We need a low robot that drives under a loaded rack, lifts it and carries it to the picking stations. We're a specialist maker and sell through dealers, about 500 a year. The dealers' fitters do the servicing with hand tools, so they must reach the fuses and swap the battery without taking the top off. Keep the robot under 200 kg so they can handle it with a small pallet truck.

The racks already exist. They're 1.3 m square and weigh up to 500 kg loaded, with the centre of gravity up to 1 m above the floor and 50 mm off the middle. Each rests on two steel beams 800 mm apart, running the way we drive in. Their underside is 245 mm above the floor, and the legs leave 1,200 mm clear both ways. Get the feet at least 20 mm off the floor in under 3 seconds. In narrow aisles the rack has to keep its heading while the robot turns beneath it. At the stations we want a quarter turn of the rack in 4 seconds. Laden speed should be at least 0.9 m/s, over concrete with 5 mm ridges and hollows. There are position codes on the floor and one in the middle of every rack's underside.

It should last an 8-hour shift, a third of it laden. It charges itself at our existing dock, which has two sprung pads, 36 mm apart and 103 mm above the floor, giving 20 A. The sites are dry, 5 to 40 °C, and closed to people while robots run. It must still stop within 1 m of seeing an obstacle at full speed, and have an emergency stop within reach at each end. If one breaks down under a rack, somebody has to be able to set the rack down within two minutes and push the robot out.

**Design reasoning**

**What 245 mm leaves**

I want 25 mm between robot and rack on the way in, so the lowered top is at 220 mm. A 50 mm stroke closes that gap and lifts the feet 25 mm. The robot must also turn between legs 1,200 mm apart. The body is 996 mm long over its bumpers, with corners rounded so that it sweeps a 1,050 mm circle. The round top is 960 mm across, so it covers both beams.

From the top down I spend 4 mm on a rubber mat, 8 mm on the top plate, 8 mm on a support frame, 30 mm on a slewing ring and 11 mm on a lifting plate, 2 mm of which overlaps the ring. The steel base runs from 22 to 30 mm above the floor. That leaves 131 mm for the lift, drives, battery and cameras.

A scissor lift is the obvious candidate. With 300 mm arms standing 100 mm high, 5.5 kN of rack and table would need 5.5 × 283/100 = 15.6 kN sideways, nearly three times the load. I use four 20 x 5 ball screws inside the ring instead. One toothed belt keeps them in step, and four columns in bushed posts take the side forces. The centre stays open for two cameras back to back.

One 1.27 N m servo drives the belt through a 10:1 worm. At 50% efficiency it lifts 2π × 12.7 × 0.5 / 0.005 = 8.0 kN against 5.5 kN. At 3,000 rpm the plate rises 25 mm/s, so the stroke takes 2 s plus ramps. Holding the load asks at most 0.44 N m of the motor's 1.5 N m brake.

**Keeping the tyres loaded**

Two driven wheels at mid-length let the robot turn on the spot, with four castors for the rest of the weight. Six wheels fixed to a stiff chassis would lift a tyre over the first hollow. Sprung drive wheels would follow the floor, but accelerating 660 kg at 1 m/s² takes 660 N plus about 100 N of rolling drag. At a friction of 0.6 that needs 1.27 kN on the tyres. Springs that strong would leave only 0.3 kN of the empty robot's 1.57 kN on its castors.

So each drive wheel shares a rocker with the rear castor on its side. The pivot is 190 mm behind the wheel and the castor 330 mm behind it. The pivots take 330/520 of the weight and the tyres 140/330 of that, which is about 27% when the weight is central, laden or empty. Laden, that is 1.75 kN and a pull of 1.05 kN. Each castor carries about 121 kg and is rated for 350. The wheel can rise 10 mm and sink 7 mm against the chassis before the rocker meets a stop.

The price is stability. The body now tips about the pivots, not the rear castors. With the load 50 mm aft, 500 kg × 9.81 × 0.14 m = 687 N m holds it down. At 1 m/s², with the lifted load's centre 0.96 m above the pivots, 480 N m tips it. I therefore limit every ramp, controlled stops included, to 1 m/s². If the drives fail, the holding brakes bite at speed: 2 × 1.5 × 25 / 0.08 = 940 N is 1.4 m/s² and tips with 680 N m, before gear friction. Little but the body's own weight is left against that, so they need a gentler bite, to be worked out.

The wheels use the same servo through a 25:1 planetary reducer: 1.27 × 25 × 0.92 = 29 N m, or 730 N at both tyres. Ramps with drag need slightly more, and the drives allow 70 N m for short peaks. The reducer's taper roller bearings carry the wheel directly. Top speed is 2 turns a second on a 160 mm tyre, 1.0 m/s.

**Holding the rack still**

A central bearing on a post would block the cameras, so the top turns on a 390 mm four-point slewing ring with inner teeth. A pinion and a 20:1 worm make 120:1 in all and give 105 N m. A 1.3 m square rack of 500 kg has about 141 kg m² of inertia, so it gains 0.74 rad/s² and makes a quarter turn in 2.9 s before bearing friction. Nothing electrical turns, so there are no slip rings.

The top plate is aluminium. In steel it would weigh 44 kg and not 15, and would use up most or all of the margin under 200 kg. A steel frame with twelve 60 mm spokes carries it. With the rack off centre one beam brings 2.76 kN. If only the two nearest spokes took it, they would see 2,760 × 154 / (2 × 640) = 332 MPa at rest. With the beams lying across the way, a ramp adds 0.47 kN and takes that to 389 MPa, past the 355 MPa yield of S355. The plate and the other spokes share the load, and I expect about half that. It needs a strain test, especially at the screw holes. The frame is therefore cut from S700MC, whose 700 MPa yield is 1.8 times even the 389. Yield doesn't settle its life: every lift loads the spokes afresh, and cut edges can crack by fatigue far below it. The number of lifts has to be agreed and checked against the measured stress before release.

**Making 500 a year**

The chassis is mostly laser-cut steel with tabs and slots, welded, and the jack and guide seats are then machined in one set-up so that screws and columns stand parallel. Brackets are laser-cut and bent. Rockers are milled aluminium, and round parts are turned. The body covers are thermoformed ABS, which needs only a one-sided mould for each shape, 3° of draft and edges rounded by 5 to 7 mm. It also lets the antenna work beneath them. Decks and mats are flat, the decks routed and the mats laser-cut. Motors, reducers, ring, ball screws, castors, battery and sensors are bought.

**Power, stopping and cables**

A 48 V, 30 Ah lithium iron phosphate battery lies across the rear and feeds two dual-axis drives through a fuse and contactor. An obstacle scanner at each end looks out under the top. At full speed an obstacle 1 m ahead triggers a stop. Braking takes 0.5 m and delays bring it to 0.7 m.

The turntable motor rides on the lift. Its leads swing in level half circles of 57 mm radius and more, over ten cable diameters at mid-stroke. The wheel motors' leads hang free at the motors. Each cover's leads end in one plug, except the two charging leads, which plug into the battery.

**Assembly and service**

After the grommets, sockets and fuse block, the rockers' axles and the jacks go on to the welded chassis, then the belt, laid slack before its drive, idlers and guide posts. Drive units slide on from the sides, then castors, electrics and battery go in. The lifting plate, ring and covers follow, and the top goes on last, screwed from below where it overhangs the body.

For the 48 V fuses and the battery the top stays on. Each deck plate has two screws and slides out sideways, and these fuses lie just under the left rear one. The battery slides out rearward once the rear cover, its two straps, the scanner bracket and one post are off. The lift's belt and jacks need the top, ring and lifting plate removed. I accept that in exchange for the low height.

**Against the brief**

- Rack fit: met. 220 mm high under 245, and a 1,050 mm turning circle between legs 1,200 apart.
- Feet clear by 20 mm: 25 mm by geometry. Sag of the top under load is to be tested.
- Lift under 3 s: met, 2 s plus ramps.
- 500 kg, 1 m up and 50 mm off centre: stable at our ramps, not yet shown for a stop on the holding brakes. Frame stress is to be tested, and fatigue worked out.
- Rack keeps its heading: met by the turntable. Quarter turn in 4 s: 2.9 s calculated, friction to be tested.
- 0.9 m/s: met, 1.0. Ridges and hollows of 5 mm: missed as drawn. The rockers have the travel, but on a twisted floor one front castor can lift, and one tyre then carries only about half its usual load. It can pull 0.26 kN of the 0.38 that a ramp asks of it, and slips: the front castors need a rocking beam, or the ramps must be gentler. From rest, two laden castors at a sharp ridge need 2 × 1.18 × 0.55 = 1.3 kN, over the tyres' 1.05, so they need larger wheels or a run-up.
- Stop within 1 m: 0.7 m calculated, to be tested laden.
- Eight hours: missed with an aged battery. The shift takes 170 W × 8 h = 1,360 Wh from 1,440. It would hold only for a fresh battery, with 80 Wh to spare on an estimated draw that must be measured over a shift, and an older one will need top-ups at the dock. At 80% of its capacity it lacks 208 Wh, or 13 minutes at 20 A. May it charge within the shift, or must the battery grow?
- Dock: the contacts are at its spacing and height, but lie 24 mm behind the bumper's face, so the pads' reach is to be tested. Codes: the cameras look up and down on the turning axis, and reading them from 97 and 53 mm is to be tested.
- Emergency stops: missed under a rack. There is one at each end, but they sit low, and under a rack they lie about 180 mm in from its edge. Reach is to be tested. Nobody should reach under a moving rack, so whoever goes in needs a radio stop as well. Its receiver's place and its wiring to the safety controller have to be worked out.
- Under 200 kg: met on estimate. The specification carries 160 kg, and my sum by groups is nearer 174. A pallet truck's forks don't fit under a base 22 mm up, so the robot must be hoisted on to a pallet by two M8 eyes screwed into its top. Do the dealers have a hoist?
- 5 to 40 °C: to be tested.
- Breakdown: missed until the lift has a hand drive. A key switch frees the wheel brakes or the lift brake, and a rack should sink in about 80 s if the worm runs back under its weight, to be tested. Once its feet stand, only the top's own weight is left to bring it clear of the beams, which is less certain. The key has to be held throughout. It runs on the battery's auxiliary output, and a flat battery would leave every brake locked, so a socket beside the key takes a spare 24 V battery, which comes with the robot. If the lift doesn't sink by itself, nothing winds it down. The lift motor therefore needs a shaft end behind its encoder, to be agreed with its maker, for a hand crank through the front cover: 25/5 × 10 = 50 turns set the rack down and 50 free the top. The lights' lead in that cover crosses the crank's way and has to be moved.
- Service: met for the 48 V fuses. Missed for the 24 V ones on the IO board, which lies under the covers' raised middle: they have to move to where an open deck reaches them. The battery has to be tilted over the bumper's rail with little room above it, to be tried on the first robot.

Two weak spots remain. The lift brake holds the rack through the belt, with no second brake behind it. If the belt breaks, the rack drops, so each screw needs its own power-off brake, freed along with the lift's; size and room have to be worked out. The model below doesn't have the screws' brakes, the hand crank with its shaft end, the radio stop's receiver or the 24 V fuses' new place yet, and they hold up its release, as do the wheel brakes' bite, the castors on uneven floors, the frame's fatigue and the open question of charging within the shift or a larger battery. And the scanners aren't rated to protect people, so the closed area is a condition of use.

design.py (build123d, millimetres) builds the pieces and their assembly, and ends with product, the parts list, where each made piece names the folder of its shop programs. Its other words: bodies: what moves as one, the first standing still; joins: how the copies of a body hold; joints: a tree, each at 0 in the pose drawn; stops: copies that meet at the end of a range; couples: gears, screws, belts and cables; rolls: how it runs on the floor; cables: drawn only; order: each copy with the way it comes from, and how far; show: about six seconds of the product at work; along: threaded on before the wire is fixed; carries: the load of its use; yearly: how many are made in a year; spec: the ratings, loads, sizes and flows of such a product; drives: what moves each axis; tools: tool points with their payload; tolerances: datums, sizes and fits that matter, by piece. Part 1 of 4:

FILE: design.py
import collections
import functools
import math

from build123d import *


# ---------------------------------------------------------------- covers
# The front is -x, the charging end +x. Each cover is drawn toward +x from the seam.
SKIN = 3  # wall of all covers
HALF_W, HALF_L = 354, 491  # shell at its lower edge
END_R, CORNER_R = 700, 120
DRAFT = 3
EDGE_R = 7  # the hot sheet needs round edges
SEAM = 1  # each cover stops this far from the middle
SKIRT_Z, SHOULDER_Z, TOP_Z = 27, 127, 153
SHOULDER_SLOPE = 45
DECK_Z = TOP_Z + SKIN
DECK_INSET = {"front": (35, 38), "rear": (35, 21)}  # from the skirt: at the sides, at the end
LEDGE = 24  # shell under the deck's edge
BROW_Z = {"front": 150, "rear": 143}  # the end wall rises to here, where it replaces the shoulder
BROW_HALF = {"front": 142, "rear": 296}
BROW_SLOPE = 35
CREASE_DEPTH = 2.2  # the front shoulder steps in above this line
CREASE = [(0, 144), (128, 144), (172, 133), (HALF_L + 20, 133)]
ARCH_Y, ARCH_Z, ARCH_R = 364, 62, 110
ARCH_FLARE, HOOD_R = 28, 128
HOOD_Y, HOOD_SLOPE = 290, 35  # foot of the hood's inner face
HOOD_CLEAR = 98  # the deck's notch at each hood
OPENING_Z, OPENING_R = 77, 86
WINDOW_Z, WINDOW_HALF, WINDOW_CORNER = 47, 268, 6
WINDOW_TOP = {"front": 99, "rear": 137}
LIGHT_X, LIGHT_RAKE, LIGHT_H = 260, 17, 16
ROUTER_R = 3  # corners of routed openings
TURRET = [(0, 213), (198, 213), (380, 47)]
TURRET_Z, TURRET_DRAFT, TURRET_CORNER, TURRET_EDGE = 197, 3, 12, 5
TURRET_FLANGE, TURRET_LAND = 18, 9  # the flange stands on three posts and carries the decks' inner edges; its screws stand this far from the wall
TURRET_POST_X, TURRET_NOTCH, TURRET_GAP = 52, 12, 1  # the decks clear the screws' heads and the wall
DECK_SEAM = 0.5  # each deck is two plates, which come off with the lift down
TURRET_BORE = 404
SCANNER_X, SCANNER_CUT = 436, 56
BUMPER_X, BUMPER_Z, BUMPER_H, BUMPER_T = 117, 25, 21, 7
SWITCH_T, SWITCH_H = 2, 10  # ribbon switch behind the bumper
LEAD_HOLE = (140, 6)  # for the ribbon's lead: place and diameter
BOND = 0.2  # glue line
COVER_SCREWS = {"front": [(68, 275), (330, 304), (330, -304), (68, -275)], "rear": [(152, 309), (418, 225), (418, -225), (152, -309)]}
PANEL_Z, PANEL_R, PANEL_ANGLE, PANEL_LAP = 43, 694, 23.4, 4
STOP_AT = {"front": (172, 73), "rear": (144, 101)}  # along the panel, above the floor
STOP_POCKET, STOP_DEPTH = (72, 42, 10), 24
PORT_Z, PORT_POCKET, PORT_DEPTH, PORT_BOSS = 103, (90, 48, 4), 13, 6
POCKET_FLANGE, POCKET_DRAFT = -6.5, 3
CONTACT_X, CONTACT_W, CONTACT_L, CONTACT_T = (-18, 18), 20, 68, 3
CONTACT_SCREWS, CONTACT_LUG, TAIL_W, TAIL_L = (14, -14), -40, 16, 14  # the tail takes a ring terminal
CONTACT_HEAD, CONTACT_SUNK, CONTACT_SCREW_L = 5.5, 0.4, 9.5  # ISO 7050 ST2.9; the heads lie under the face, so the dock touches only copper
BUTTONS = [(-120 - 30 * k, 73) for k in range(3)]  # power, start and reset
RELEASE_AT, BUZZER_AT = (-240, 80), (240, 80)  # the round fittings at the front panel's ends
SPARE_AT = (-220, 60)  # the socket for a spare 24 V battery, beside the key
PANEL_HOLES = {"front": [(*STOP_AT["front"], *STOP_POCKET), *[(*at, 16.2, 16.2, 8.1) for at in (*BUTTONS, RELEASE_AT, BUZZER_AT, SPARE_AT)]],
               "rear": [(*STOP_AT["rear"], *STOP_POCKET), (0, PORT_Z, *PORT_POCKET)]}
LENS_INSET, LENS_T, LENS_TAIL = 1.5, 2.5, 28
LAMPS, LAMP_X, LAMP_PITCH, LAMP_T = 15, 281, 12.5, 1.6

# ---------------------------------------------------------------- turntable
TABLE_D, TABLE_T, TABLE_Z, MAT_T = 960, 8, 208, 4
TABLE_HOLE, WINDOW_D = 160, 190  # for the rack camera; a window covers it
EYES, EYE_COLLAR = [(170, 0), (-170, 0)], 20  # DIN 580 M8 lifting eyes pass the mats and seat on steel bushes
EYE_BUSH_D, EYE_BUSH_HEAD = 22, 26
CODE_X, CODE_CUT, CODE_T = 365, (70, 100), 1
FRAME_T, FRAME_D, FRAME_BORE, FRAME_HUB, FRAME_RIM, SPOKE_W = 8, 630, 280, 510, 20, 60  # support frame
EAR_R, EAR_W, EAR_ROOT = 400, 24, 20  # the plate is screwed to four ears from below, where it overhangs the body

# ---------------------------------------------------------------- chassis
BASE_Z, BASE_T, BASE_INSET = 22, 8, 4.5
FLOOR = BASE_Z + BASE_T
PLATE_T, CAMERA_T, SHEET_T = 5, 3, 2  # walls and heavy brackets; the tapped camera bracket; light brackets
WALL_Y, WALL_L, WALL_TOP = 170, 770, 146
WALL_TABS, TAB_L, TAB_H = (-250, -90, 90, 250), 40, 6
WALL_HOLES, WALL_HOLE_Z, GROMMET_D = (-225, -150, 119), 110, 40
TIE_HOLES, TIE_Z, TIE_D = (70, 185, 290), 137, 6  # for cable ties, to each side of the middle
MOTOR_WINDOW, MOTOR_WINDOW_Z = (76, 84, 12), 82.5  # the wheel motor swings in it
WALL_UNIT, WALL_FEET = (357, 131), [(23, 0), (-23, 0)]  # an electric unit's seat at each end of a wall
RIB_X, RIB_H, RIB_CREST, RIB_TABS = 37.5, 20, (220, 45), (-100, 100)  # the belt passes over each rib beside its crest
CASTOR_AT, CASTOR_TOP, CASTOR_WHEEL, CASTOR_W, CASTOR_TRAIL, CASTOR_HOLES = (330, 254), 107, 80, 25, 22, 40
TOWER_D, TOWER_WALL, SHELF_R, CASTOR_ROOM = 152.4, 4, 83, 150  # over the front castors; the hole round the rear ones
RAIL_X, RAIL_T, RAIL_H = 155, 4, 10
CAMERA_HOLE = 60

# ---------------------------------------------------------------- drive units
AXLE_Z, TYRE_D, TYRE_W = 80, 160, 44
WHEEL_Y = 307  # inner face of a wheel
RIM_D, RIM_BORE, RIM_W, RIM_SEAT, RIM_CIRCLE = 136, 110, 47, 35, 60
HUB_D, HUB_FLANGE, HUB_T, HUB_PILOT = 130, 6, 10, 2
CAP_D, CAP_CIRCLE = 111, 21
OUTPUT_D, OUTPUT_CIRCLE = 63, 25  # the reducer's output flange, with six M6
REDUCER_D, REDUCER_FLANGE, REDUCER_CIRCLE = 80, 104, 46
# The body stands on the pivots and the front castors. 500 kg tip it back at 249 mm off centre, or, 1 m up, at 2.6 m/s2; all ramps are 1 m/s2 at most.
ROCKER_Y, ROCKER_T, ROCKER_R = 266, 32, 54
PIVOT_X, PIVOT_Z, PIVOT_D = 190, 68, 25
ROCKER_NOSE, ROCKER_CORNER = (-ROCKER_R, 39), 6  # this corner stops on the base plate as the wheel sinks
ROCKER_BELLY, ROCKER_SOLE, ROCKER_RISE = 41, (226, 256), 3  # the sole lands flat on a welded stop when the wheel has risen by this angle
PIVOT_L, PIVOT_FIT, PIVOT_OUT = 60, 36, 42  # steel sleeve in the rocker
PIVOT_BUSH_D, PIVOT_BUSH_L, PIVOT_FLANGE, PIVOT_BUSH_T, END_PLAY = 28, 21.5, 35, 1.5, 0.1  # ISO 3547 flanged bushes
LUG_Y, LUG_W, LUG_TOP, HEAVY_T = 244, 84, 100, 12  # the lug that holds the pivot's axle; its front outrigger is in line with the bulkhead
AXLE_SPIGOT, AXLE_COLLAR, COLLAR_GAP = 18, 36, 1.5  # the axle's screw clamps the wall against its shoulder, and its collar stands clear of the lug
ARM_X, ARM_FLARE, ARM_SCREW_X = 148, 234, (164, 216, 240)  # the castor's arm on the rocker has its full width at the last screw, where it is bent most; the screws stand clear of the pivot's bore
SERVO_W, SERVO_PILOT, SERVO_CIRCLE, SERVO_SHAFT = 60, 50, 35, 14  # 60 mm servo flange
SERVO_CASE, SERVO_BRAKE, SERVO_L = 86, 116, 138
SERVO_PLUGS, SERVO_PLUG_X = (30, 60), 44
PLAY = 0.04  # running fits
PIVOT_PRESS, EYE_PRESS = 0.08, 0.05  # oversize of the pivot's sleeve and the eye bushes, held to h7, in H7 bores; the sleeve also grips a warm rocker

# ---------------------------------------------------------------- lift
STROKE, LEAD = 50, 5
JACK_AT, GUIDE_AT = (76, 93), (104, 142)
SEAT_Z = FLOOR - 1  # the seats of jacks and guides are faced and bored in one set-up after welding
LIFT_Z, LIFT_T, LIFT_D, LIFT_HOLE = 161, 11, 392, 120
HEAD_ROOM = 4  # counterbores in the lifting plate
GUARD_Z, GUARD_GAP, GUARD_ANGLES = 150, 2, (5, 90, 180, 270, 355)  # a band keeps fingers from under the raised plate
HOUSING_Z, HOUSING_TOP, HOUSING_D, HOUSING_SPIGOT, HOUSING_CIRCLE = 23, 49, 63, 40, 27
SOCKET_ROOM, LEDGE_T = 34, 2  # the lock nut's socket spanner enters up to the ledge under the bearing
BEARING_Z, BEARING_D, BEARING_W, JOURNAL = 29, 35, 15.9, 15  # bearing 3202
SCREW_D, SCREW_Z, SCREW_TOP = 20, 75, 194
NUT_Z, NUT_FLANGE, NUT_D, NUT_CIRCLE = 85, 10, 36, 23.5  # DIN 69051-5 nut, 20 x 5
SLEEVE_D = 60
POST_D, POST_FOOT, POST_FOOT_H, POST_SPIGOT, POST_ROOM, POST_CIRCLE = 36, 48, 20, 30, 27, 19
POST_PILOT_Z, KEY_HOLE = 25, 14  # a column waits on the pilot's floor for its screw, and a screwdriver holds it from below
COLUMN_D, COLUMN_Z, COLUMN_HEAD, COLUMN_SLOT, GUIDE_PLAY = 20, POST_PILOT_Z + 1, 24, 3, 0.08
BUSH_L, GUIDE_BUSH_D = 20, 23  # ISO 3547 wrapped bushes
BELT_PITCH, BELT_W, BELT_Z, BELT_BACK, BELT_LAND, BELT_TOOTH, PULLEY_TEETH = 5, 20, 62.5, 1.13, 0.57, 2.1, 36  # HTD 5M
PULLEY_R = PULLEY_TEETH * BELT_PITCH / (2 * math.pi)
IDLER_D, IDLER_W, IDLER_HUB, IDLER_BORE, IDLER_FOOT = 50, 22, 16, 12, 20
IDLERS = [(-143, -80), (-139, -8)]
LIFT_DRIVE, LIFT_DRIVE_Z, LIFT_RATIO = (-208, -50), 85, 10
DRAW_H, DRAW_GAP, DRAW_LUG_W = 18, 12, 30  # a screw through a lug draws the lift drive back and keeps the belt tight
# Worm reducers: centre distance, body (length, width, height), motor face, pilot, radius of the screw circle, output shaft.
Worm = collections.namedtuple("Worm", "centres body face pilot circle shaft")
LIFT_BOX, TURN_BOX = Worm(30, (80, 92, 63), 65, 50, 32.5, JOURNAL), Worm(40, (100, 120, 71), 75, 60, 37.5, 18)
LIMIT_X, LIMIT_GAP, LIMIT_L, SWITCH_HOLE = 19, 1, 45, 12.5

# ---------------------------------------------------------------- slewing ring and its drive
RING_D, RING_SPLIT, RING_H, RING_STEP = 390, 338, 26, 4
REGISTER_D, REGISTER_H = RING_SPLIT - 0.2, 2  # the ring can shift 0.1, a quarter of what the gears' backlash allows
LIFT_TOP = LIFT_Z + LIFT_T
RING_Z, RING_START = LIFT_TOP - REGISTER_H, 15  # its seat round the lifting plate's register; the angle of its first screw
MODULE, RING_TEETH, PINION_TEETH, PINION_W, BACKLASH, LEAD_IN = 2.5, 108, 18, 20, 0.15, 2
GEAR_CENTRES, PINION_ANGLE, PINION_Z = MODULE * (RING_TEETH - PINION_TEETH) / 2, 185, LIFT_TOP + 1
TURN_NECK, TURN_RATIO, WHEEL_RATIO = 13.5, 20, 25
HOME_AT = (0, 110)

# ---------------------------------------------------------------- electrics and their brackets
BATTERY_X, BATTERY = 255, (212, 320, 112)  # it stands between the heads of the axles' screws
STRAP_Y, PAD, PAD_GAP = 95, (180, 25, 3), 2  # a foam pad under each strap
STRAP_W, STRAP_FOOT, STRAP_TONGUE, STRAP_SLOT = 30, 28, 12, 4  # its tongue lies in a slot of the bulkhead
DRIVE_AT, CONTACTOR_AT, PRECHARGE_AT, CONVERTER_AT, SAFETY_AT = (-196, 261), (114, -222), (74, -222), (99, 221), (-113, 288)
DOWEL_D, DOWEL_L, DOWEL_OUT = 5, 12, 4  # two dowels bring each scanner's bracket back to its place
TRAY_AT, COMPUTER_X, BOARD_X = (-274, 117), -52, 58
BOARD, BOARD_HOLES, BOARD_LIFT = (92, 76, 1.6), (41, 33), 8
CLINCH_D = 4.2  # hole for the self-clinching M3 nuts and standoffs
# Hat brackets: inside span, height, length over the feet, width, thickness.
LIFT_BRACKET = (84, LIFT_DRIVE_Z - FLOOR, 164, 76, PLATE_T)
CAMERA_BRACKET = (70, 72, 120, 60, CAMERA_T)
SCANNER_BRACKET = (90, 90, 138, 46, SHEET_T)
TRAY = (216, 16, 258, 96, SHEET_T)

# ---------------------------------------------------------------- screws, by thread size
PITCH = {3: 0.5, 4: 0.7, 5: 0.8, 6: 1, 8: 1.25, 10: 1.5}
CLEAR = {3: 3.4, 4: 4.5, 5: 5.5, 6: 6.6, 8: 9}
SINK = {size: 2.24 * size for size in CLEAR}
KEYS = {14: (5, 2, 2.3), 15: (5, 2, 2.3), 18: (6, 2.5, 2.8)}  # DIN 6885, by shaft: width, height over the shaft, depth in the hub
ON_FACE = (Align.CENTER, Align.CENTER, Align.MIN)


def tan(degrees):
    return math.tan(math.radians(degrees))


def cos(degrees):
    return math.cos(math.radians(degrees))


def sin(degrees):
    return math.sin(math.radians(degrees))


def polar(radius, count, start=0):
    return [(radius * cos(start + 360 * k / count), radius * sin(start + 360 * k / count)) for k in range(count)]


def four(x, y):
    return [(x, y), (x, -y), (-x, -y), (-x, y)]


def about(centres, pattern):
    return [(cx + x, cy + y) for cx, cy in centres for x, y in pattern]


def at_z(points, z):
    return [(x, y, z) for x, y in points]


# ---------------------------------------------------------------- hole patterns
JACKS, GUIDES, CASTORS = four(*JACK_AT), four(*GUIDE_AT), four(*CASTOR_AT)
REAR_CASTORS, FRONT_CASTORS = CASTORS[:2], CASTORS[2:]
PINION_AT = polar(GEAR_CENTRES, 1, PINION_ANGLE)[0]
RING_SCREWS_IN, RING_SCREWS_OUT = polar(154, 12, RING_START), polar(182, 12, RING_START)
EAR_ANGLES = (75, 105, 255, 285)
TABLE_SCREWS = [(EAR_R * cos(angle), EAR_R * sin(angle)) for angle in EAR_ANGLES]
RIM_SCREWS, HUB_SCREWS, CAP_SCREWS = polar(RIM_CIRCLE, 12), polar(OUTPUT_CIRCLE, 6), polar(CAP_CIRCLE, 3, 90)
REDUCER_SCREWS, SERVO_SCREWS = polar(REDUCER_CIRCLE, 6), polar(SERVO_CIRCLE, 4, 45)
LIFT_BOX_SCREWS, TURN_BOX_SCREWS = polar(LIFT_BOX.circle, 4, 45), polar(TURN_BOX.circle, 4, 45)
ARM_SCREWS = [(x, ROCKER_Y + ROCKER_T / 2) for x in ARM_SCREW_X]
HOUSING_SCREWS, NUT_SCREWS, POST_SCREWS = polar(HOUSING_CIRCLE, 4, 45), polar(NUT_CIRCLE, 4, 45), polar(POST_CIRCLE, 3)
CASTOR_SCREWS = four(CASTOR_HOLES, CASTOR_HOLES)
LIFT_FEET, CAMERA_FEET, SCANNER_FEET = four(67, 22), four(50, 20), four(59, 13)
SCANNER_DOWELS = [(side * SCANNER_FEET[0][0], 0) for side in (1, -1)]
STRAPS = [(BATTERY_X + BATTERY[0] / 2 + 0.5, side * STRAP_Y) for side in (1, -1)]
STRAP_FEET, TRAY_FEET, LIMIT_FEET = [(17, 0)], four(120, 35), [(-26, 8), (-26, -8)]
CAMERA_SCREWS, SCANNER_SCREWS = [(22, 22), (-22, -22)], [(16, 16), (-16, -16)]
DRIVE_FEET, CONTACTOR_FEET = four(40, 69), [(0, 30), (0, -30)]
CONVERTER_FEET, SAFETY_FEET, COMPUTER_FEET = four(33, 32), [(0, 51), (0, -51)], four(48, 30)
WALL_TAPS = about([(side * WALL_UNIT[0], WALL_UNIT[1] - FLOOR) for side in (-1, 1)], WALL_FEET)
OUTRIGGER_X = [PIVOT_X + side * (LUG_W + PLATE_T) / 2 for side in (-1, 1)]
BULKHEAD_X, OUTRIGGER_Y, OUTRIGGER_L = OUTRIGGER_X[0], (WALL_Y + PLATE_T + LUG_Y + HEAVY_T) / 2, LUG_Y + HEAVY_T - WALL_Y - PLATE_T
OUTRIGGERS = [(x, side * OUTRIGGER_Y) for side in (-1, 1) for x in OUTRIGGER_X]
COVER_AT = [(-x, -y) for x, y in COVER_SCREWS["front"]] + COVER_SCREWS["rear"]
TALL_POSTS = [COVER_AT[0], *COVER_AT[3:]]  # the other two stand on the castors' shelves
TURRET_SCREWS = [(TURRET_POST_X, TURRET[0][1] + TURRET_LAND), (TURRET[-1][0] + TURRET_LAND, 0), (TURRET_POST_X, -TURRET[0][1] - TURRET_LAND)]
TURRET_POSTS = [(-x, -y) for x, y in TURRET_SCREWS] + TURRET_SCREWS


def across(pattern):
    """The pattern of a bracket that stands across the robot."""
    return [(-y, x) for x, y in pattern]


# Screws that go down into the base plate.
LIFT_TAPS, SCANNER_SEATS = about([LIFT_DRIVE], across(LIFT_FEET)), [(-SCANNER_X, 0), (SCANNER_X, 0)]
SHEET_TAPS = [*about(STRAPS, STRAP_FEET), *about(SCANNER_SEATS, across(SCANNER_FEET)), *about([TRAY_AT], TRAY_FEET), *about([(LIMIT_X, JACK_AT[1])], LIMIT_FEET)]
BASE_M6, BASE_M5 = LIFT_TAPS, across(CAMERA_FEET) + SHEET_TAPS + TALL_POSTS + TURRET_POSTS
BASE_M4 = [*about([DRIVE_AT, (DRIVE_AT[0], -DRIVE_AT[1])], DRIVE_FEET), *about([CONTACTOR_AT], CONTACTOR_FEET), *about([PRECHARGE_AT], across(WALL_FEET)),
           *about([CONVERTER_AT], CONVERTER_FEET), *about([SAFETY_AT], SAFETY_FEET)]
BASE_DOWELS = about(SCANNER_SEATS, across(SCANNER_DOWELS))
# Countersunk screws that come up through it.
BASE_SUNK_M5, BASE_SUNK_M6 = [*about(JACKS, HOUSING_SCREWS), *about(GUIDES, POST_SCREWS)], IDLERS


def turned(points):
    """A half section, as (radius, height), ready to be revolved about z."""
    with BuildSketch(Plane.XZ) as section:
        Polygon(*points, align=None)
    return section.sketch


def tapped(size, depth):
    """A blind tapped hole at each of the current places; the drill goes three pitches further."""
    Hole(size / 2, depth)
    Hole((size - PITCH[size]) / 2, depth + 3 * PITCH[size])


def from_below(points, z=0):
    return [Location((x, y, z), (180, 0, 0)) for x, y in points]


# ---------------------------------------------------------------- covers
def corner(end_inset=0):
    """Centre of the plan's corner arc, and the angle at which the end arc takes over."""
    y = HALF_W - CORNER_R
    angle = math.degrees(math.asin(y / (END_R - CORNER_R)))
    return HALF_L - end_inset - END_R + (END_R - CORNER_R) * cos(angle), y, angle


def plan(inset, start=-60, shift=0):
    """Half of the body seen from above, inset from the skirt; shift draws the end further in."""
    x, y, angle = corner(shift)
    half, r = HALF_W - inset, CORNER_R - inset
    tx, ty = x + r * cos(angle), y + r * sin(angle)
    with BuildSketch() as sketch:
        with BuildLine():
            Polyline((x, half), (start, half), (start, -half), (x, -half))
            RadiusArc((x, -half), (tx, -ty), -r)
            ThreePointArc((tx, -ty), (HALF_L - shift - inset, 0), (tx, ty))
            RadiusArc((tx, ty), (x, half), -r)
        make_face()
    face = sketch.face()
    return face if face.normal_at().Z > 0 else -face


def wall_inset(z):
    return (z - SKIRT_Z) * tan(DRAFT)


def slope_body(z, slope, depth, low):
    """What lies under a slope that starts on the wall at z, taken depth below the outside."""
    inset = wall_inset(z) + depth / cos(slope) - (z - low) * tan(slope)
    with BuildPart() as body:
        extrude(Pos(0, 0, low) * plan(inset, start=-160), amount=DECK_Z + 4 - low, taper=slope)
    return body.part


def arch_body(depth, low):
    """The wheel arch on +y: a flared horseshoe that runs into a hood."""
    face_y = ARCH_Y - wall_inset(ARCH_Z)
    r = ARCH_R - depth / cos(ARCH_FLARE)
    hood_r = HOOD_R - depth
    flare_y = face_y - (hood_r - r) / tan(ARCH_FLARE)
    section = [(0, face_y + 6), (r - 6 * tan(ARCH_FLARE), face_y + 6), (hood_r, flare_y), (hood_r, HOOD_Y - 30), (0, HOOD_Y - 30)]
    with BuildPart() as arch:
        with BuildSketch(Plane.XY.offset(ARCH_Z)):
            Polygon(*section[::-1], align=None)
        revolve(axis=Axis((0, 0, ARCH_Z), (0, -1, 0)), revolution_arc=180)
        with BuildSketch(Plane.XY.offset(low)):
            Polygon(*[(-x, y) for x, y in section[1:4]], *section[3:0:-1], align=None)
        extrude(amount=ARCH_Z - low, dir=(0, 0, 1))
        split(bisect_by=Plane((0, ARCH_Y - depth / cos(DRAFT), SKIRT_Z), z_dir=(0, -cos(DRAFT), -sin(DRAFT))))
        split(bisect_by=Plane((0, HOOD_Y + depth / cos(HOOD_SLOPE), TOP_Z), z_dir=(0, cos(HOOD_SLOPE), -sin(HOOD_SLOPE))))
    return arch.part


@functools.cache
def shell_core(end):
    """The solid shape of a shell half with sharp edges, one edge radius below its outside. It runs on past skirt and seam."""
    depth, low = EDGE_R, SKIRT_Z - 12
    with BuildPart() as brow:
        with BuildSketch(Plane.YZ.offset(HALF_L - 130)):
            foot = BROW_HALF[end] - depth / cos(BROW_SLOPE) + 20 * tan(BROW_SLOPE)
            with Locations((0, SHOULDER_Z - 20)):
                Trapezoid(2 * foot, 60, 90 - BROW_SLOPE, align=(Align.CENTER, Align.MIN))
        extrude(amount=160)
    with BuildPart() as shoulder:  # what the shoulder takes off the wall
        with Locations((-40, 0, SHOULDER_Z - 10)):
            Box(HALF_L + 60, 2 * HALF_W + 40, TOP_Z - SHOULDER_Z + 12, align=(Align.MIN, Align.CENTER, Align.MIN))
        add(slope_body(SHOULDER_Z, SHOULDER_SLOPE, depth, SHOULDER_Z - 15), mode=Mode.SUBTRACT)
    with BuildPart() as crease:
        with BuildSketch(Plane.XZ):
            Polygon((-40, CREASE[0][1]), *CREASE[1:], (CREASE[-1][0], TOP_Z + 2), (-40, TOP_Z + 2), align=None)
        extrude(amount=HALF_W + 20, both=True)
        add(Pos(0, 0, -depth) * crease.part, mode=Mode.REPLACE)
        add(slope_body(SHOULDER_Z, SHOULDER_SLOPE, depth + CREASE_DEPTH, SHOULDER_Z - 15), mode=Mode.SUBTRACT)
    cuts = [shoulder.part - brow.part] + ([crease.part - brow.part] if end == "front" else [])
    with BuildPart() as body:
        extrude(Pos(0, 0, low) * plan(wall_inset(low) + depth / cos(DRAFT), start=-30), amount=TOP_Z - depth - low, taper=DRAFT)
        add(slope_body(BROW_Z[end], SHOULDER_SLOPE, depth, 0), mode=Mode.INTERSECT)
        for cut in cuts:
            add(cut, mode=Mode.SUBTRACT)
        arch = arch_body(depth, low)
        add([arch, Rot(0, 0, 180) * arch])
        split(bisect_by=Plane.YZ.offset(-20))
    return body.part


def shell_body(end, depth, low):
    """The same with round edges, depth below the outside, from height low up."""
    with BuildPart() as body:
        add(shell_core(end))
        offset(amount=EDGE_R - depth, kind=Kind.ARC)
        split(bisect_by=Plane.XY.offset(low))
    return body.part


def deck_outline(end, inset=0):
    """A deck seen from above, or with an inset the opening under it. It keeps clear of both wheel hoods."""
    side, tip = DECK_INSET[end]
    with BuildSketch() as sketch:
        add(plan(side + inset, shift=tip - side))
        with Locations((0, HOOD_Y + 47 - inset), (0, -HOOD_Y - 47 + inset)):
            RectangleRounded(2 * (HOOD_CLEAR + inset), 100, 12 + inset, mode=Mode.SUBTRACT)
    return sketch.sketch


def shell_opening(end):
    with BuildSketch() as sketch:
        add(deck_outline(end, LEDGE))
        with Locations((SCANNER_X - 10, 0)):
            Rectangle(SCANNER_CUT + 20, SCANNER_CUT)
        fillet([v for v in sketch.vertices() if v.X > SCANNER_X + SCANNER_CUT / 2 - 1 or abs(abs(v.Y) - HALF_W + DECK_INSET[end][0] + LEDGE) < 0.01 and v.X < LIGHT_X], ROUTER_R + 2)
    return sketch.sketch


def light_slot(play=0):
    """The slot of a corner light, seen from the side."""
    low, high = WINDOW_Z + play, WINDOW_Z + LIGHT_H - play
    with BuildSketch() as sketch:
        Polygon((LIGHT_X + 2.4 * play, low), (HALF_L + 10, low), (HALF_L + 10, high), (LIGHT_X + LIGHT_RAKE + 0.4 * play, high), align=None)
        fillet(sketch.vertices().sort_by(Axis.X)[:2], ROUTER_R - play)
    return sketch.sketch


def make_shell(end):
    with BuildPart() as shell:
        add(shell_body(end, 0, SKIRT_Z))
        add(shell_body(end, SKIN, SKIRT_Z - 7), mode=Mode.SUBTRACT)
        split(bisect_by=Plane.YZ.offset(SEAM))
        with BuildSketch(Plane.XY.offset(TOP_Z - SKIN - 1)):
            add(shell_opening(end))
            with Locations(*COVER_SCREWS[end]):
                Circle(3)
        extrude(amount=SKIN + 2, mode=Mode.SUBTRACT)
        with BuildSketch(Plane.XZ.offset(HALF_W - 4), Plane.XZ.offset(-ARCH_Y - 4)):
            with Locations((0, OPENING_Z)):
                Circle(OPENING_R)
        extrude(amount=ARCH_Y - HALF_W + 8, mode=Mode.SUBTRACT)
        with BuildSketch(Plane.XZ):
            add(light_slot())
            with Locations((LEAD_HOLE[0], BUMPER_Z + BUMPER_H / 2)):
                Circle(LEAD_HOLE[1] / 2)
        extrude(amount=ARCH_Y, both=True, mode=Mode.SUBTRACT)
        with BuildSketch(Plane.YZ.offset(HALF_L - 80)) as window:
            with Locations((0, WINDOW_Z)):
                Rectangle(2 * WINDOW_HALF, WINDOW_TOP[end] - WINDOW_Z, align=(Align.CENTER, Align.MIN))
            fillet(window.vertices().group_by(Axis.Y)[-1], WINDOW_CORNER)
        extrude(amount=90, mode=Mode.SUBTRACT)
    return shell.part


def make_front_shell():
    return make_shell("front")


def make_rear_shell():
    return make_shell("rear")


def turret_plan(inset):
    """Half of the turret at its foot, run on past the seam."""
    points = [(-30, TURRET[0][1]), *TURRET[1:]]
    with BuildSketch() as sketch:
        Polygon(*[(x, -y) for x, y in points], *points[::-1], align=None)
        fillet([v for v in sketch.vertices() if v.X > 0], TURRET_CORNER)
        if inset:
            offset(amount=-inset, kind=Kind.INTERSECTION)
    return sketch.sketch


def make_deck(end):
    """The plate on +y; the other is turned over."""
    with BuildPart() as deck:
        with BuildSketch():
            add(deck_outline(end))
            add(turret_plan(-TURRET_GAP), mode=Mode.SUBTRACT)
            with Locations((SCANNER_X, 0)):
                RectangleRounded(SCANNER_CUT, SCANNER_CUT, ROUTER_R + 2, mode=Mode.SUBTRACT)
            with Locations(*COVER_SCREWS[end]):
                Circle(3, mode=Mode.SUBTRACT)
            for at, angle in zip(TURRET_SCREWS, (270, 180)):
                with Locations(Pos(at) * Rot(0, 0, angle) * Pos(TURRET_LAND / 2)):
                    SlotCenterToCenter(TURRET_LAND, TURRET_NOTCH, mode=Mode.SUBTRACT)
            split(bisect_by=Plane.YZ.offset(SEAM))
            split(bisect_by=Plane.ZX.offset(DECK_SEAM))
        extrude(amount=SKIN)
    return deck.part


def make_front_deck():
    return make_deck("front")


def make_rear_deck():
    return make_deck("rear")


def turret_body(depth, low):
    """The solid shape of a turret half without its flange, depth below its outside."""
    with BuildPart() as body:
        foot = turret_plan(depth / cos(TURRET_DRAFT) + (low - TOP_Z) * tan(TURRET_DRAFT))
        extrude(Pos(0, 0, low) * foot, amount=TURRET_Z - depth - low, taper=TURRET_DRAFT)
        fillet(body.edges().group_by(Axis.Z)[-1].filter_by(lambda e: e.center().X > 0), TURRET_EDGE - depth)
    return body.part


def make_turret():
    with BuildPart() as turret:
        with BuildSketch(Plane.XY.offset(TOP_Z - SKIN)):
            add(turret_plan(-TURRET_FLANGE))
            with Locations(*TURRET_SCREWS):
                Circle(3, mode=Mode.SUBTRACT)
        extrude(amount=SKIN)
        add(turret_body(0, TOP_Z - 1))
        add(turret_body(SKIN, TOP_Z - SKIN - 2), mode=Mode.SUBTRACT)
        with Locations((0, 0, TURRET_Z)):
            Cylinder(TURRET_BORE / 2, 20, mode=Mode.SUBTRACT)
        split(bisect_by=Plane.YZ.offset(SEAM))
    return turret.part


def panel_place(end):
    """A panel's origin is the middle of its lower outer edge; it leans with the wall, behind the window."""
    x = HALF_L - wall_inset(PANEL_Z) - (SKIN + BOND) / cos(DRAFT)
    return Rot(0, 0, 180 * (end == "front")) * Location((x, 0, PANEL_Z), (0, -DRAFT, 0))


def on_panel(along, z):
    """A place on a panel's face, along its arc and at a height above the floor; local z points out, x runs along the arc."""
    return Pos(-PANEL_R, 0, z - PANEL_Z) * Rot(0, 0, math.degrees(along / PANEL_R)) * Location(Plane.YZ.offset(PANEL_R))


def make_panel(end):
    with BuildPart() as panel:
        with BuildSketch(Plane.XZ):
            Rectangle(SKIN, WINDOW_TOP[end] + PANEL_LAP - PANEL_Z, align=(Align.MAX, Align.MIN))
        revolve(axis=Axis((-PANEL_R, 0, 0), (0, 0, 1)), revolution_arc=PANEL_ANGLE)
        mirror(about=Plane.XZ)
        for along, z, wide, high, radius in PANEL_HOLES[end]:
            with BuildSketch(Plane(on_panel(along, z))):
                Circle(radius) if wide == 2 * radius else RectangleRounded(wide, high, radius)
            extrude(amount=2 * SKIN, both=True, mode=Mode.SUBTRACT)
    return panel.part


def make_front_panel():
    return make_panel("front")


def make_rear_panel():
    return make_panel("rear")


def pocket_hollow(wide, high, radius, depth, wall=0):
    with BuildPart() as hollow:
        with BuildSketch(Plane.XY.offset(-SKIN)):
            RectangleRounded(wide + 2 * wall, high + 2 * wall, radius + wall)
        extrude(amount=SKIN - depth - wall, taper=POCKET_DRAFT)
        fillet(hollow.edges().group_by(Axis.Z)[0], 1.5 + wall)
    return hollow.part


def pocket_body(wide, high, radius, depth):
    """A moulded cup whose flange lies against a panel's curved back; z = 0 is the panel's face."""
    with BuildPart() as cup:
        with BuildSketch(Plane.XY.offset(POCKET_FLANGE)):
            RectangleRounded(wide + 16, high + 10, radius + 3)
        extrude(amount=-POCKET_FLANGE - SKIN, taper=POCKET_DRAFT)
        add(pocket_hollow(wide, high, radius, depth, SKIN))
        add(pocket_hollow(wide, high, radius, depth), mode=Mode.SUBTRACT)
        with Locations((0, 0, -PANEL_R)):
            Cylinder(PANEL_R - SKIN - BOND / 2, 200, rotation=(90, 0, 90), mode=Mode.INTERSECT)
    return cup.part


def make_stop_pocket():
    with BuildPart() as pocket:
        add(pocket_body(*STOP_POCKET, STOP_DEPTH))
        with Locations((0, 0, -STOP_DEPTH)):
            Hole(22.3 / 2, 5)  # IEC 60947-5-1 panel hole
    return pocket.part


PORT_SCREWS = [(x, y) for x in CONTACT_X for y in CONTACT_SCREWS]
CONTACT_HOLES, CONTACT_SINK = [(0, y, CONTACT_T) for y in CONTACT_SCREWS], CONTACT_HEAD + 2 * CONTACT_SUNK


def contact_holes():
    """Blind, since the contacts' screws are live."""
    with BuildPart() as holes:
        with BuildSketch(Plane.XY.offset(-PORT_DEPTH)):
            with Locations(*PORT_SCREWS):
                Circle(1.15)
        extrude(amount=1.5 - SKIN - PORT_BOSS, taper=0.5)
    return holes.part


def make_charging_port():
    with BuildPart() as port:
        add(pocket_body(*PORT_POCKET, PORT_DEPTH))
        with BuildSketch(Plane.XY.offset(-PORT_DEPTH - SKIN)):
            with Locations(*PORT_SCREWS):
                Circle(3.2)
        extrude(amount=-PORT_BOSS, taper=POCKET_DRAFT)
        with BuildSketch(Plane.XY.offset(CONTACT_T + 0.4 - PORT_DEPTH)):  # the contacts pass down through the wall
            with Locations(*[(x, -PORT_POCKET[1] / 2 - 1) for x in CONTACT_X]):
                Rectangle(CONTACT_W + 0.6, 6)
        extrude(amount=-CONTACT_T - SKIN - 1, taper=-POCKET_DRAFT, mode=Mode.SUBTRACT)
        add(contact_holes(), mode=Mode.SUBTRACT)
    return port.part


def make_charging_contact():
    with BuildPart() as contact:
        with BuildSketch():
            with Locations((0, PORT_POCKET[1] / 2 - 3)):
                RectangleRounded(CONTACT_W, CONTACT_L - TAIL_L, 3, align=(Align.CENTER, Align.MAX))
                RectangleRounded(TAIL_W, CONTACT_L, 3, align=(Align.CENTER, Align.MAX))
            with Locations((0, CONTACT_LUG)):
                Circle(CLEAR[5] / 2, mode=Mode.SUBTRACT)
        extrude(amount=CONTACT_T)
        with Locations(*CONTACT_HOLES):
            CounterSinkHole(CLEAR[3] / 2, CONTACT_SINK / 2, counter_sink_angle=90)
    return contact.part


def corner_band(inset, thick, start, tail):
    """A strip seen from above that runs from start along the +y side, round the corner, and on for tail."""
    x, y, angle = corner()
    rails = []
    with BuildSketch() as sketch:
        with BuildLine():
            for r in (CORNER_R - inset, CORNER_R - inset - thick):
                end = (x + r * cos(angle), y + r * sin(angle))
                tip = (end[0] + tail * sin(angle), end[1] - tail * cos(angle))
                Line((start, y + r), (x, y + r))
                RadiusArc((x, y + r), end, r)
                Line(end, tip)
                rails.append(((start, y + r), tip))
            for ends in zip(*rails):
                Line(*ends)
        make_face()
    return sketch.sketch


def make_right_lens():
    with BuildPart() as lens:
        with BuildSketch(Plane.XY.offset(WINDOW_Z)):
            add(corner_band(LENS_INSET, LENS_T, LIGHT_X, LENS_TAIL))
        extrude(amount=LIGHT_H)
        with BuildSketch(Plane.XZ):
            add(light_slot(BOND))
        extrude(amount=-ARCH_Y, mode=Mode.INTERSECT)
    return lens.part


def make_left_lens():
    with BuildPart() as lens:
        add(make_right_lens())
        mirror(about=Plane.XZ, mode=Mode.REPLACE)
    return lens.part


def make_light_tape():
    with BuildPart() as tape:
        with BuildSketch():
            add(corner_band(LENS_INSET + LENS_T + LAMP_T, 0.6, LAMP_X - 4, 0.2))
        extrude(amount=5, both=True)
    return tape.part


def make_light_lamps():
    x, y, _ = corner()
    r = CORNER_R - LENS_INSET - LENS_T
    with BuildPart() as lamps:
        for k in range(LAMPS):
            run = LAMP_X + 2 + k * LAMP_PITCH - x
            with Locations(Pos(x + min(run, 0), y) * Rot(0, 0, -math.degrees(max(run, 0) / r)) * Pos(0, r - LAMP_T)):
                Box(5, LAMP_T - 0.03, 5, align=(Align.CENTER, Align.MIN, Align.CENTER))
    return lamps.part


def round_the_end(section, start):
    """Sweeps a section, drawn as (out from the skirt, height), from start on one side round the end to the other."""
    path = Wire([e for e in plan(0, start).edges() if e.center().X > start + 1])
    with BuildPart() as band:
        with BuildSketch(Plane((start, HALF_W, 0), x_dir=(0, 1, 0), z_dir=(1, 0, 0))):
            add(section)
        sweep(path=path if path.position_at(0).Y > 0 else Wire([e.reversed() for e in path.order_edges()[::-1]]), is_frenet=False)
    return band.part


def make_bumper():
    top, mid = BUMPER_Z + BUMPER_H, BUMPER_Z + BUMPER_H / 2
    with BuildSketch() as section:
        Polygon((-wall_inset(BUMPER_Z), BUMPER_Z), (BUMPER_T, BUMPER_Z), (BUMPER_T, top), (-wall_inset(top), top), align=None)
        fillet(section.vertices().group_by(Axis.X)[-1], 4)
        with Locations((BUMPER_T + 0.4, mid)):
            Circle(1.6, mode=Mode.SUBTRACT)
        with Locations((SWITCH_T, mid)):
            Rectangle(5, SWITCH_H, align=(Align.MAX, Align.CENTER), mode=Mode.SUBTRACT)  # room for the ribbon switch
    return round_the_end(section.sketch, BUMPER_X)


def make_bumper_switch():
    with BuildSketch() as section:
        with Locations((SWITCH_T, BUMPER_Z + BUMPER_H / 2)):
            Rectangle(SWITCH_T, SWITCH_H - 0.4, align=(Align.MAX, Align.CENTER))
    return round_the_end(section.sketch, BUMPER_X + 6)


# ---------------------------------------------------------------- turntable
def make_turntable_plate():
    with BuildPart() as plate:
        with BuildSketch():
            Circle(TABLE_D / 2)
            Circle(TABLE_HOLE / 2, mode=Mode.SUBTRACT)
            with Locations(*EYES):
                Circle(EYE_BUSH_D / 2 + 0.4, mode=Mode.SUBTRACT)
        extrude(amount=TABLE_T)
        with Locations(*TABLE_SCREWS):
            Hole(2.5)
    return plate.part


def make_mat(cut_out):
    with BuildPart() as mat:
        with BuildSketch():
            Circle(TABLE_D / 2)
            Circle(WINDOW_D / 2 + 1, mode=Mode.SUBTRACT)
            with Locations(*EYES):
                Circle(EYE_COLLAR / 2 + 0.5, mode=Mode.SUBTRACT)
            if cut_out:
                with Locations((CODE_X, 0)):
                    RectangleRounded(*CODE_CUT, 2, mode=Mode.SUBTRACT)
            split(bisect_by=Plane.YZ.offset(0.5))
        extrude(amount=MAT_T)
    return mat.part


def make_front_mat():
    return make_mat(True)


def make_rear_mat():
    return make_mat(False)


def make_code_plate():
    with BuildPart() as plate:
        with BuildSketch():
            RectangleRounded(CODE_CUT[0] - 8, CODE_CUT[1] - 8, 2)
        extrude(amount=CODE_T)
    return plate.part


def make_pane(diameter):
    with BuildPart() as pane:
        Cylinder(diameter / 2, SKIN, align=ON_FACE)
    return pane.part


def make_camera_window():
    return make_pane(WINDOW_D)


def make_floor_window():
    return make_pane(CAMERA_HOLE + 8)


def make_support_frame():
    with BuildPart() as frame:
        with BuildSketch():
            Circle(FRAME_D / 2)
            with Locations(*[Rot(0, 0, angle) * Pos((FRAME_D / 2 + EAR_R) / 2) for angle in EAR_ANGLES]):
                SlotCenterToCenter(EAR_R - FRAME_D / 2, EAR_W)
            for amount in (EAR_ROOT, -EAR_ROOT):  # the ears' roots are round, since a rack's beam may lie over them
                offset(amount=amount, kind=Kind.ARC)
            with BuildSketch(mode=Mode.PRIVATE) as windows:
                Circle(FRAME_D / 2 - FRAME_RIM)
                Circle(FRAME_HUB / 2, mode=Mode.SUBTRACT)
                with PolarLocations(FRAME_D / 4, len(RING_SCREWS_IN), RING_START):
                    Rectangle(FRAME_D / 2, SPOKE_W, mode=Mode.SUBTRACT)
                fillet(windows.vertices(), 15)
            add(windows.sketch, mode=Mode.SUBTRACT)
            Circle(FRAME_BORE / 2, mode=Mode.SUBTRACT)
            with Locations((0, FRAME_BORE / 2)):
                SlotOverall(2 * (FRAME_BORE / 2 - HOME_AT[1]) + 16, 16, rotation=90)  # the tongue that the home switch sees
        extrude(amount=FRAME_T)
        with Locations(*from_below(EYES)):
            CounterSinkHole(EYE_BUSH_D / 2, EYE_BUSH_HEAD / 2, counter_sink_angle=90)
        for places, size in ((at_z(RING_SCREWS_IN, FRAME_T), 8), (from_below(TABLE_SCREWS), 5)):
            with Locations(*places):
                CounterSinkHole(CLEAR[size] / 2, SINK[size] / 2, counter_sink_angle=90)
    return frame.part


def make_eye_bush():
    # Pressed into the frame from below; it centres the plate, and its countersunk head takes the eye's pull
    r, head, top = (EYE_BUSH_D + EYE_PRESS) / 2, EYE_BUSH_HEAD / 2 - 0.3, FRAME_T + TABLE_T
    with BuildPart() as bush:
        revolve(turned([(0, 0), (head, 0), (head, 0.3), (r, 0.3 + head - r), (r, top - 0.5), (r - 0.5, top), (0, top)]), Axis.Z)
        Hole(4)
    return bush.part


def gear_outline(teeth, tip, root, thicker):
    """Involute teeth of 20 degrees, the first on +x; thicker is added to their width at the pitch circle."""
    pitch = MODULE * teeth / 2
    base = pitch * cos(20)

    def half(r):
        a = math.acos(min(base / r, 1))
        return math.degrees((math.pi * MODULE / 2 + thicker) / (2 * pitch) + tan(20) - math.radians(20) - math.tan(a) + a)

    def spot(r, angle):
        return r * cos(angle), r * sin(angle)

    start, step, edges = max(base, root), 360 / teeth, []
    radii = [start, 0.6 * start + 0.4 * tip, tip]
    for k in range(teeth):
        a = k * step
        for side in (-1, 1):
            edges.append(Edge.make_three_point_arc(*[spot(r, a + side * half(r)) for r in radii]))
            if start > root:
                edges.append(Edge.make_line(spot(root, a + side * half(start)), spot(start, a + side * half(start))))
        edges.append(Edge.make_three_point_arc(spot(tip, a - half(tip)), spot(tip, a), spot(tip, a + half(tip))))
        edges.append(Edge.make_three_point_arc(spot(root, a + half(start)), spot(root, a + step / 2), spot(root, a + step - half(start))))
    face = Face(Wire(edges))
    return face if face.normal_at().Z > 0 else -face


def keyway(bore, length, z=0):
    with Locations((0, 0, z)):
        Box(bore / 2 + KEYS[bore][2], KEYS[bore][0], length, align=(Align.MIN, Align.CENTER, Align.MIN), mode=Mode.SUBTRACT)


def key(shaft, z, length):
    """Adds a parallel key on +x to the shaft that is being built."""
    with BuildSketch(Plane.YZ, mode=Mode.PRIVATE) as slot:
        with Locations((0, z + length / 2)):
            SlotOverall(length, KEYS[shaft][0], rotation=90)
    extrude(slot.sketch, amount=shaft / 2 + KEYS[shaft][1])


PINION_TIP = MODULE * (PINION_TEETH / 2 + 1)


def pinion_blank():
    """Its half section; the teeth's upper ends lead into the ring."""
    bore = TURN_BOX.shaft / 2
    return [(bore + 0.5, 0), (PINION_TIP, 0), (PINION_TIP, PINION_W - LEAD_IN), (PINION_TIP - 2 * LEAD_IN, PINION_W), (bore + 0.5, PINION_W), (bore, PINION_W - 0.5), (bore, 0.5)]


def make_pinion():
    with BuildPart() as pinion:
        with BuildSketch():
            add(gear_outline(PINION_TEETH, PINION_TIP - 0.01, MODULE * (PINION_TEETH / 2 - 1.25), -BACKLASH))
        extrude(amount=PINION_W)
        revolve(turned(pinion_blank()), Axis.Z, mode=Mode.INTERSECT)
        keyway(TURN_BOX.shaft, PINION_W)
    return pinion.part


def make_slewing_outer_ring():
    with BuildPart() as ring:
        Cylinder(RING_D / 2, RING_H, align=ON_FACE)
        Hole(RING_SPLIT / 2 + PLAY / 2)
        with Locations(*at_z(RING_SCREWS_OUT, RING_H)):
            CounterBoreHole(CLEAR[8] / 2, 7.25, 8)
    return ring.part


def make_slewing_gear_ring():
    with BuildPart() as ring:
        with BuildSketch():
            Circle(RING_SPLIT / 2)
            add(gear_outline(RING_TEETH, MODULE * (RING_TEETH / 2 + 1.25), MODULE * (RING_TEETH / 2 - 0.8), BACKLASH), mode=Mode.SUBTRACT)
        extrude(amount=RING_H)
        with Locations(*at_z(RING_SCREWS_IN, RING_H)):
            Hole(4, 20)
    return ring.part


# ---------------------------------------------------------------- chassis
def base_outline():
    with BuildSketch() as sketch:
        add(plan(BASE_INSET))
        mirror(about=Plane.YZ)
        with BuildSketch(mode=Mode.PRIVATE) as bay:  # for a wheel and its reducer
            with Locations((0, WHEEL_Y - 4)):
                RectangleRounded(TYRE_D + 10, 80, 8, align=(Align.CENTER, Align.MIN))
            with Locations((0, ROCKER_Y - 4)):
                RectangleRounded(REDUCER_D, 80, 4, align=(Align.CENTER, Align.MIN))
        add([bay.sketch, Rot(0, 0, 180) * bay.sketch], mode=Mode.SUBTRACT)
        for places, across_hole in (([(0, 0)], CAMERA_HOLE), (FRONT_CASTORS, TOWER_D - 2 * TOWER_WALL - 2), (REAR_CASTORS, CASTOR_ROOM), (JACKS, HOUSING_SPIGOT), (GUIDES, KEY_HOLE)):
            with Locations(*places):
                Circle(across_hole / 2, mode=Mode.SUBTRACT)
        with Locations(*[(x, side * (WALL_Y + PLATE_T / 2)) for x in WALL_TABS for side in (1, -1)]):
            Rectangle(TAB_L + 0.5, PLATE_T + 0.7, mode=Mode.SUBTRACT)
        with Locations(*[(x, y) for x in (-RIB_X, RIB_X, BULKHEAD_X) for y in RIB_TABS], *OUTRIGGERS):
            Rectangle(PLATE_T + 0.7, TAB_L + 0.5, mode=Mode.SUBTRACT)
    return sketch.sketch

def make_base_plate():
    with BuildPart() as plate:
        extrude(base_outline(), amount=BASE_T)
        for places, size in ((BASE_M6, 6), (BASE_M5, 5), (BASE_M4, 4), (BASE_DOWELS, DOWEL_D)):
            with Locations(*places):
                Hole(size / 2)
        for places, size in ((BASE_SUNK_M5, 5), (BASE_SUNK_M6, 6)):
            with Locations(*from_below(places)):
                CounterSinkHole(CLEAR[size] / 2, SINK[size] / 2, counter_sink_angle=90)
        for places, size, z in ((JACKS, HOUSING_D + 1, SEAT_Z), (GUIDES, POST_FOOT + 1, SEAT_Z), (GUIDES, POST_SPIGOT, POST_PILOT_Z)):
            with Locations(*at_z(places, BASE_T)):
                Hole(size / 2, FLOOR - z)
    return plate.part


def make_chassis_wall():
    with BuildPart() as wall:
        with BuildSketch() as sketch:
            Rectangle(WALL_L, WALL_TOP - FLOOR, align=(Align.CENTER, Align.MIN))
            fillet(sketch.vertices().group_by(Axis.Y)[-1], 6)
            with Locations(*[(x, 0) for x in WALL_TABS]):
                Rectangle(TAB_L, 2 * TAB_H)
            with Locations((0, MOTOR_WINDOW_Z - FLOOR)):
                RectangleRounded(*MOTOR_WINDOW, mode=Mode.SUBTRACT)
            with Locations(*[(x, WALL_HOLE_Z - FLOOR) for x in WALL_HOLES]):
                Circle(GROMMET_D / 2, mode=Mode.SUBTRACT)
            with Locations(*[(side * x, TIE_Z - FLOOR) for x in TIE_HOLES for side in (1, -1)]):
                Circle(TIE_D / 2, mode=Mode.SUBTRACT)
        extrude(amount=PLATE_T)
        for places, size in ((WALL_TAPS, 4), ([(PIVOT_X, PIVOT_Z - FLOOR)], AXLE_SPIGOT)):
            with Locations(*places):
                Hole(size / 2)
    return wall.part


def standing(wide, high, tabs):
    """A plate that stands on the base, with tabs for its slots."""
    with BuildSketch() as sketch:
        Rectangle(wide, high, align=(Align.CENTER, Align.MIN))
        with Locations(*[(y, 0) for y in tabs]):
            Rectangle(TAB_L, 2 * TAB_H)
    return sketch.sketch


def make_chassis_rib():
    with BuildPart() as rib:
        with BuildSketch():
            add(standing(2 * WALL_Y, RIB_H, RIB_TABS))
            with Locations((0, RIB_H)):
                Trapezoid(RIB_CREST[0], RIB_CREST[1] - RIB_H, 45, align=(Align.CENTER, Align.MIN))
        extrude(amount=PLATE_T)
    return rib.part


STRAP_H = BATTERY[2] + PAD_GAP + SHEET_T


def make_bulkhead():
    """It carries the moment of both pivots across the chassis, and stops the battery."""
    with BuildPart() as bulkhead:
        with BuildSketch():
            add(standing(2 * WALL_Y, WALL_TOP - FLOOR, RIB_TABS))
            with Locations((STRAP_Y, STRAP_H), (-STRAP_Y, STRAP_H)):
                RectangleRounded(STRAP_W + 16, 16, 4)
                Rectangle(STRAP_W + 2, STRAP_SLOT, align=(Align.CENTER, Align.MAX), mode=Mode.SUBTRACT)
        extrude(amount=PLATE_T)
    return bulkhead.part


def make_outrigger():
    with BuildPart() as outrigger:
        extrude(standing(OUTRIGGER_L, LUG_TOP - FLOOR, [0]), amount=PLATE_T)
    return outrigger.part


def make_lug(wide, high, thick, hole_z, hole):
    with BuildPart() as lug:
        Box(wide, high, thick, align=(Align.CENTER, Align.MIN, Align.MIN))
        with Locations((0, hole_z)):
            Hole(hole / 2)
    return lug.part


def make_pivot_lug():
    return make_lug(LUG_W, LUG_TOP - FLOOR, HEAVY_T, PIVOT_Z - FLOOR, PIVOT_D)


def make_rocker_stop():
    with BuildPart() as stop:
        with BuildSketch():
            RectangleRounded(ROCKER_SOLE[1] - ROCKER_SOLE[0], ROCKER_T, 3)
        extrude(amount=HEAVY_T)
    return stop.part


def make_castor_tower():
    with BuildPart() as tower:
        with BuildSketch():
            Circle(TOWER_D / 2)
            Circle(TOWER_D / 2 - TOWER_WALL, mode=Mode.SUBTRACT)
        extrude(amount=CASTOR_TOP - FLOOR)
    return tower.part


SHELF_POST = (0, COVER_SCREWS["front"][1][1] - CASTOR_AT[1])


def make_castor_shelf():
    foot = WALL_Y + PLATE_T - CASTOR_AT[1]
    with BuildPart() as shelf:
        with BuildSketch():
            Circle(SHELF_R)
            with Locations((0, foot)):
                Rectangle(80, 40, align=(Align.CENTER, Align.MIN))
                Rectangle(100, 10, align=(Align.CENTER, Align.MAX), mode=Mode.SUBTRACT)
        extrude(amount=BASE_T)
        for places, size in ((CASTOR_SCREWS, 8), ([SHELF_POST, (0, 0)], 5)):  # castor; cover post and antenna
            with Locations(*places):
                Hole(size / 2)
    return shelf.part


def make_bumper_rail():
    with BuildSketch() as section:
        with Locations((-BASE_INSET, 0)):
            Rectangle(RAIL_T, RAIL_H, align=(Align.MAX, Align.MIN))
    return round_the_end(section.sketch, RAIL_X)


def hat(span, high, length, wide, t):
    """A bracket of four bends, with the radius t inside. Its feet lie on z = 0, along x."""
    x = span / 2
    with BuildPart() as bracket:
        with BuildSketch(Plane.XZ) as section:
            half = [(length / 2, 0), (length / 2, t), (x + t, t), (x + t, high), (x, high - t), (x, 0)]
            Polygon(*half[:4], *[(-u, v) for u, v in half[3::-1]], *[(-u, v) for u, v in half[:3:-1]], *half[4:], align=None)
            for radius, corners in ((t, (half[2], half[4])), (2 * t, (half[3], half[5]))):
                fillet([v for v in section.vertices() if any(abs(abs(v.X) - u) + abs(v.Y - w) < 0.01 for u, w in corners)], radius)
        extrude(amount=wide / 2, both=True)
    return bracket.part


def drilled(blank, *patterns):
    with BuildPart() as bracket:
        add(blank)
        for places, size in patterns:
            with Locations(*places):
                Hole(size / 2)
    return bracket.part


# ---------------------------------------------------------------- drive units
def rocker_outline():
    """Seen along the axle, with the rear at +x."""
    nose, belly, top, heel = ROCKER_NOSE[1] - AXLE_Z, ROCKER_BELLY - AXLE_Z, CASTOR_TOP - AXLE_Z, ROCKER_SOLE[1]
    sole = [(x, PIVOT_Z - AXLE_Z - (PIVOT_Z - FLOOR - HEAVY_T) / cos(ROCKER_RISE) + (x - PIVOT_X) * tan(ROCKER_RISE)) for x in ROCKER_SOLE]
    with BuildSketch() as outline:
        Circle(ROCKER_R)
        Polygon((0, 0), (ROCKER_NOSE[0], 0), (ROCKER_NOSE[0], nose), (0, nose), align=None)
        Polygon((0, belly), (PIVOT_X, belly), *sole, (heel, top), (0, top), align=None)
        fillet([v for v in outline.vertices() if abs(math.hypot(v.X, v.Y) - ROCKER_R) < 0.01 and abs(v.Y) > 1], 10)
        fillet([v for v in outline.vertices() if v.X > heel - 0.01 or abs(v.X - ROCKER_NOSE[0]) + abs(v.Y - nose) < 0.01], ROCKER_CORNER)
    return outline.sketch


def rocker_sink():
    """The angle by which the wheel can sink until the rocker's nose meets the base plate."""
    dx, dz = PIVOT_X - ROCKER_NOSE[0] - ROCKER_CORNER, ROCKER_NOSE[1] + ROCKER_CORNER - PIVOT_Z
    return round(math.degrees(math.asin((PIVOT_Z - FLOOR - ROCKER_CORNER) / math.hypot(dx, dz)) + math.atan(dz / dx)), 2)


ROCKER_BORES = [((0, 0), REDUCER_D), ((PIVOT_X, PIVOT_Z - AXLE_Z), PIVOT_FIT)]
ROCKER_TAPS = [(x, CASTOR_TOP - AXLE_Z, ROCKER_T / 2) for x in ARM_SCREW_X]


def make_rocker():
    """The axle is z, and +y is up in the robot. Both faces are alike, so that it fits either side."""
    with BuildPart() as rocker:
        extrude(rocker_outline(), amount=ROCKER_T)
        for centre, bore in ROCKER_BORES:
            with Locations((*centre, ROCKER_T), *from_below([centre])):
                CounterSinkHole(bore / 2, bore / 2 + 0.5, counter_sink_angle=90)
        with Locations(*at_z(REDUCER_SCREWS, ROCKER_T), *from_below(REDUCER_SCREWS)):
            Hole(2.5, 13)
            Hole((5 - PITCH[5]) / 2)
        with Locations(*[Location(at, (-90, 0, 0)) for at in ROCKER_TAPS]):
            tapped(8, 21)
    return rocker.part


def make_pivot_sleeve():
    """z = 0 is the rocker's inner face."""
    bore, r, out, lead = PIVOT_BUSH_D / 2, (PIVOT_FIT + PIVOT_PRESS) / 2, PIVOT_OUT / 2, PIVOT_BUSH_T
    with BuildPart() as sleeve:
        revolve(turned([(bore, lead), (bore + lead, 0), (r - 0.5, 0), (r, 0.5), (r, ROCKER_T), (out, ROCKER_T), (out, PIVOT_L - 0.5), (out - 0.5, PIVOT_L),
                        (bore + lead, PIVOT_L), (bore, PIVOT_L - lead)]), Axis.Z)
    return sleeve.part


def make_pivot_bush():
    """z = 0 is the back of its flange."""
    lead = 0.6
    with BuildPart() as bush:
        with Locations((0, 0, PIVOT_BUSH_T - PIVOT_BUSH_L)):
            Cylinder(PIVOT_BUSH_D / 2, PIVOT_BUSH_L, align=ON_FACE)
        chamfer(bush.edges().filter_by(GeomType.CIRCLE).sort_by(Axis.Z)[0], lead, lead * tan(20), reference=bush.faces().filter_by(GeomType.CYLINDER)[0])
        Cylinder(PIVOT_FLANGE / 2, PIVOT_BUSH_T, align=ON_FACE)
        Cylinder(PIVOT_D / 2, 3 * PIVOT_BUSH_L, mode=Mode.SUBTRACT)
        fillet(bush.edges().filter_by(GeomType.CIRCLE).group_by(Axis.Z)[-1].sort_by(SortBy.RADIUS)[0], 0.9 * PIVOT_BUSH_T)  # the bend
        with Locations((0, -PIVOT_FLANGE / 2, 0)):
            Box(0.1 + 0.008 * PIVOT_BUSH_D, PIVOT_FLANGE, 3 * PIVOT_BUSH_L, mode=Mode.SUBTRACT)  # the joint
    return bush.part
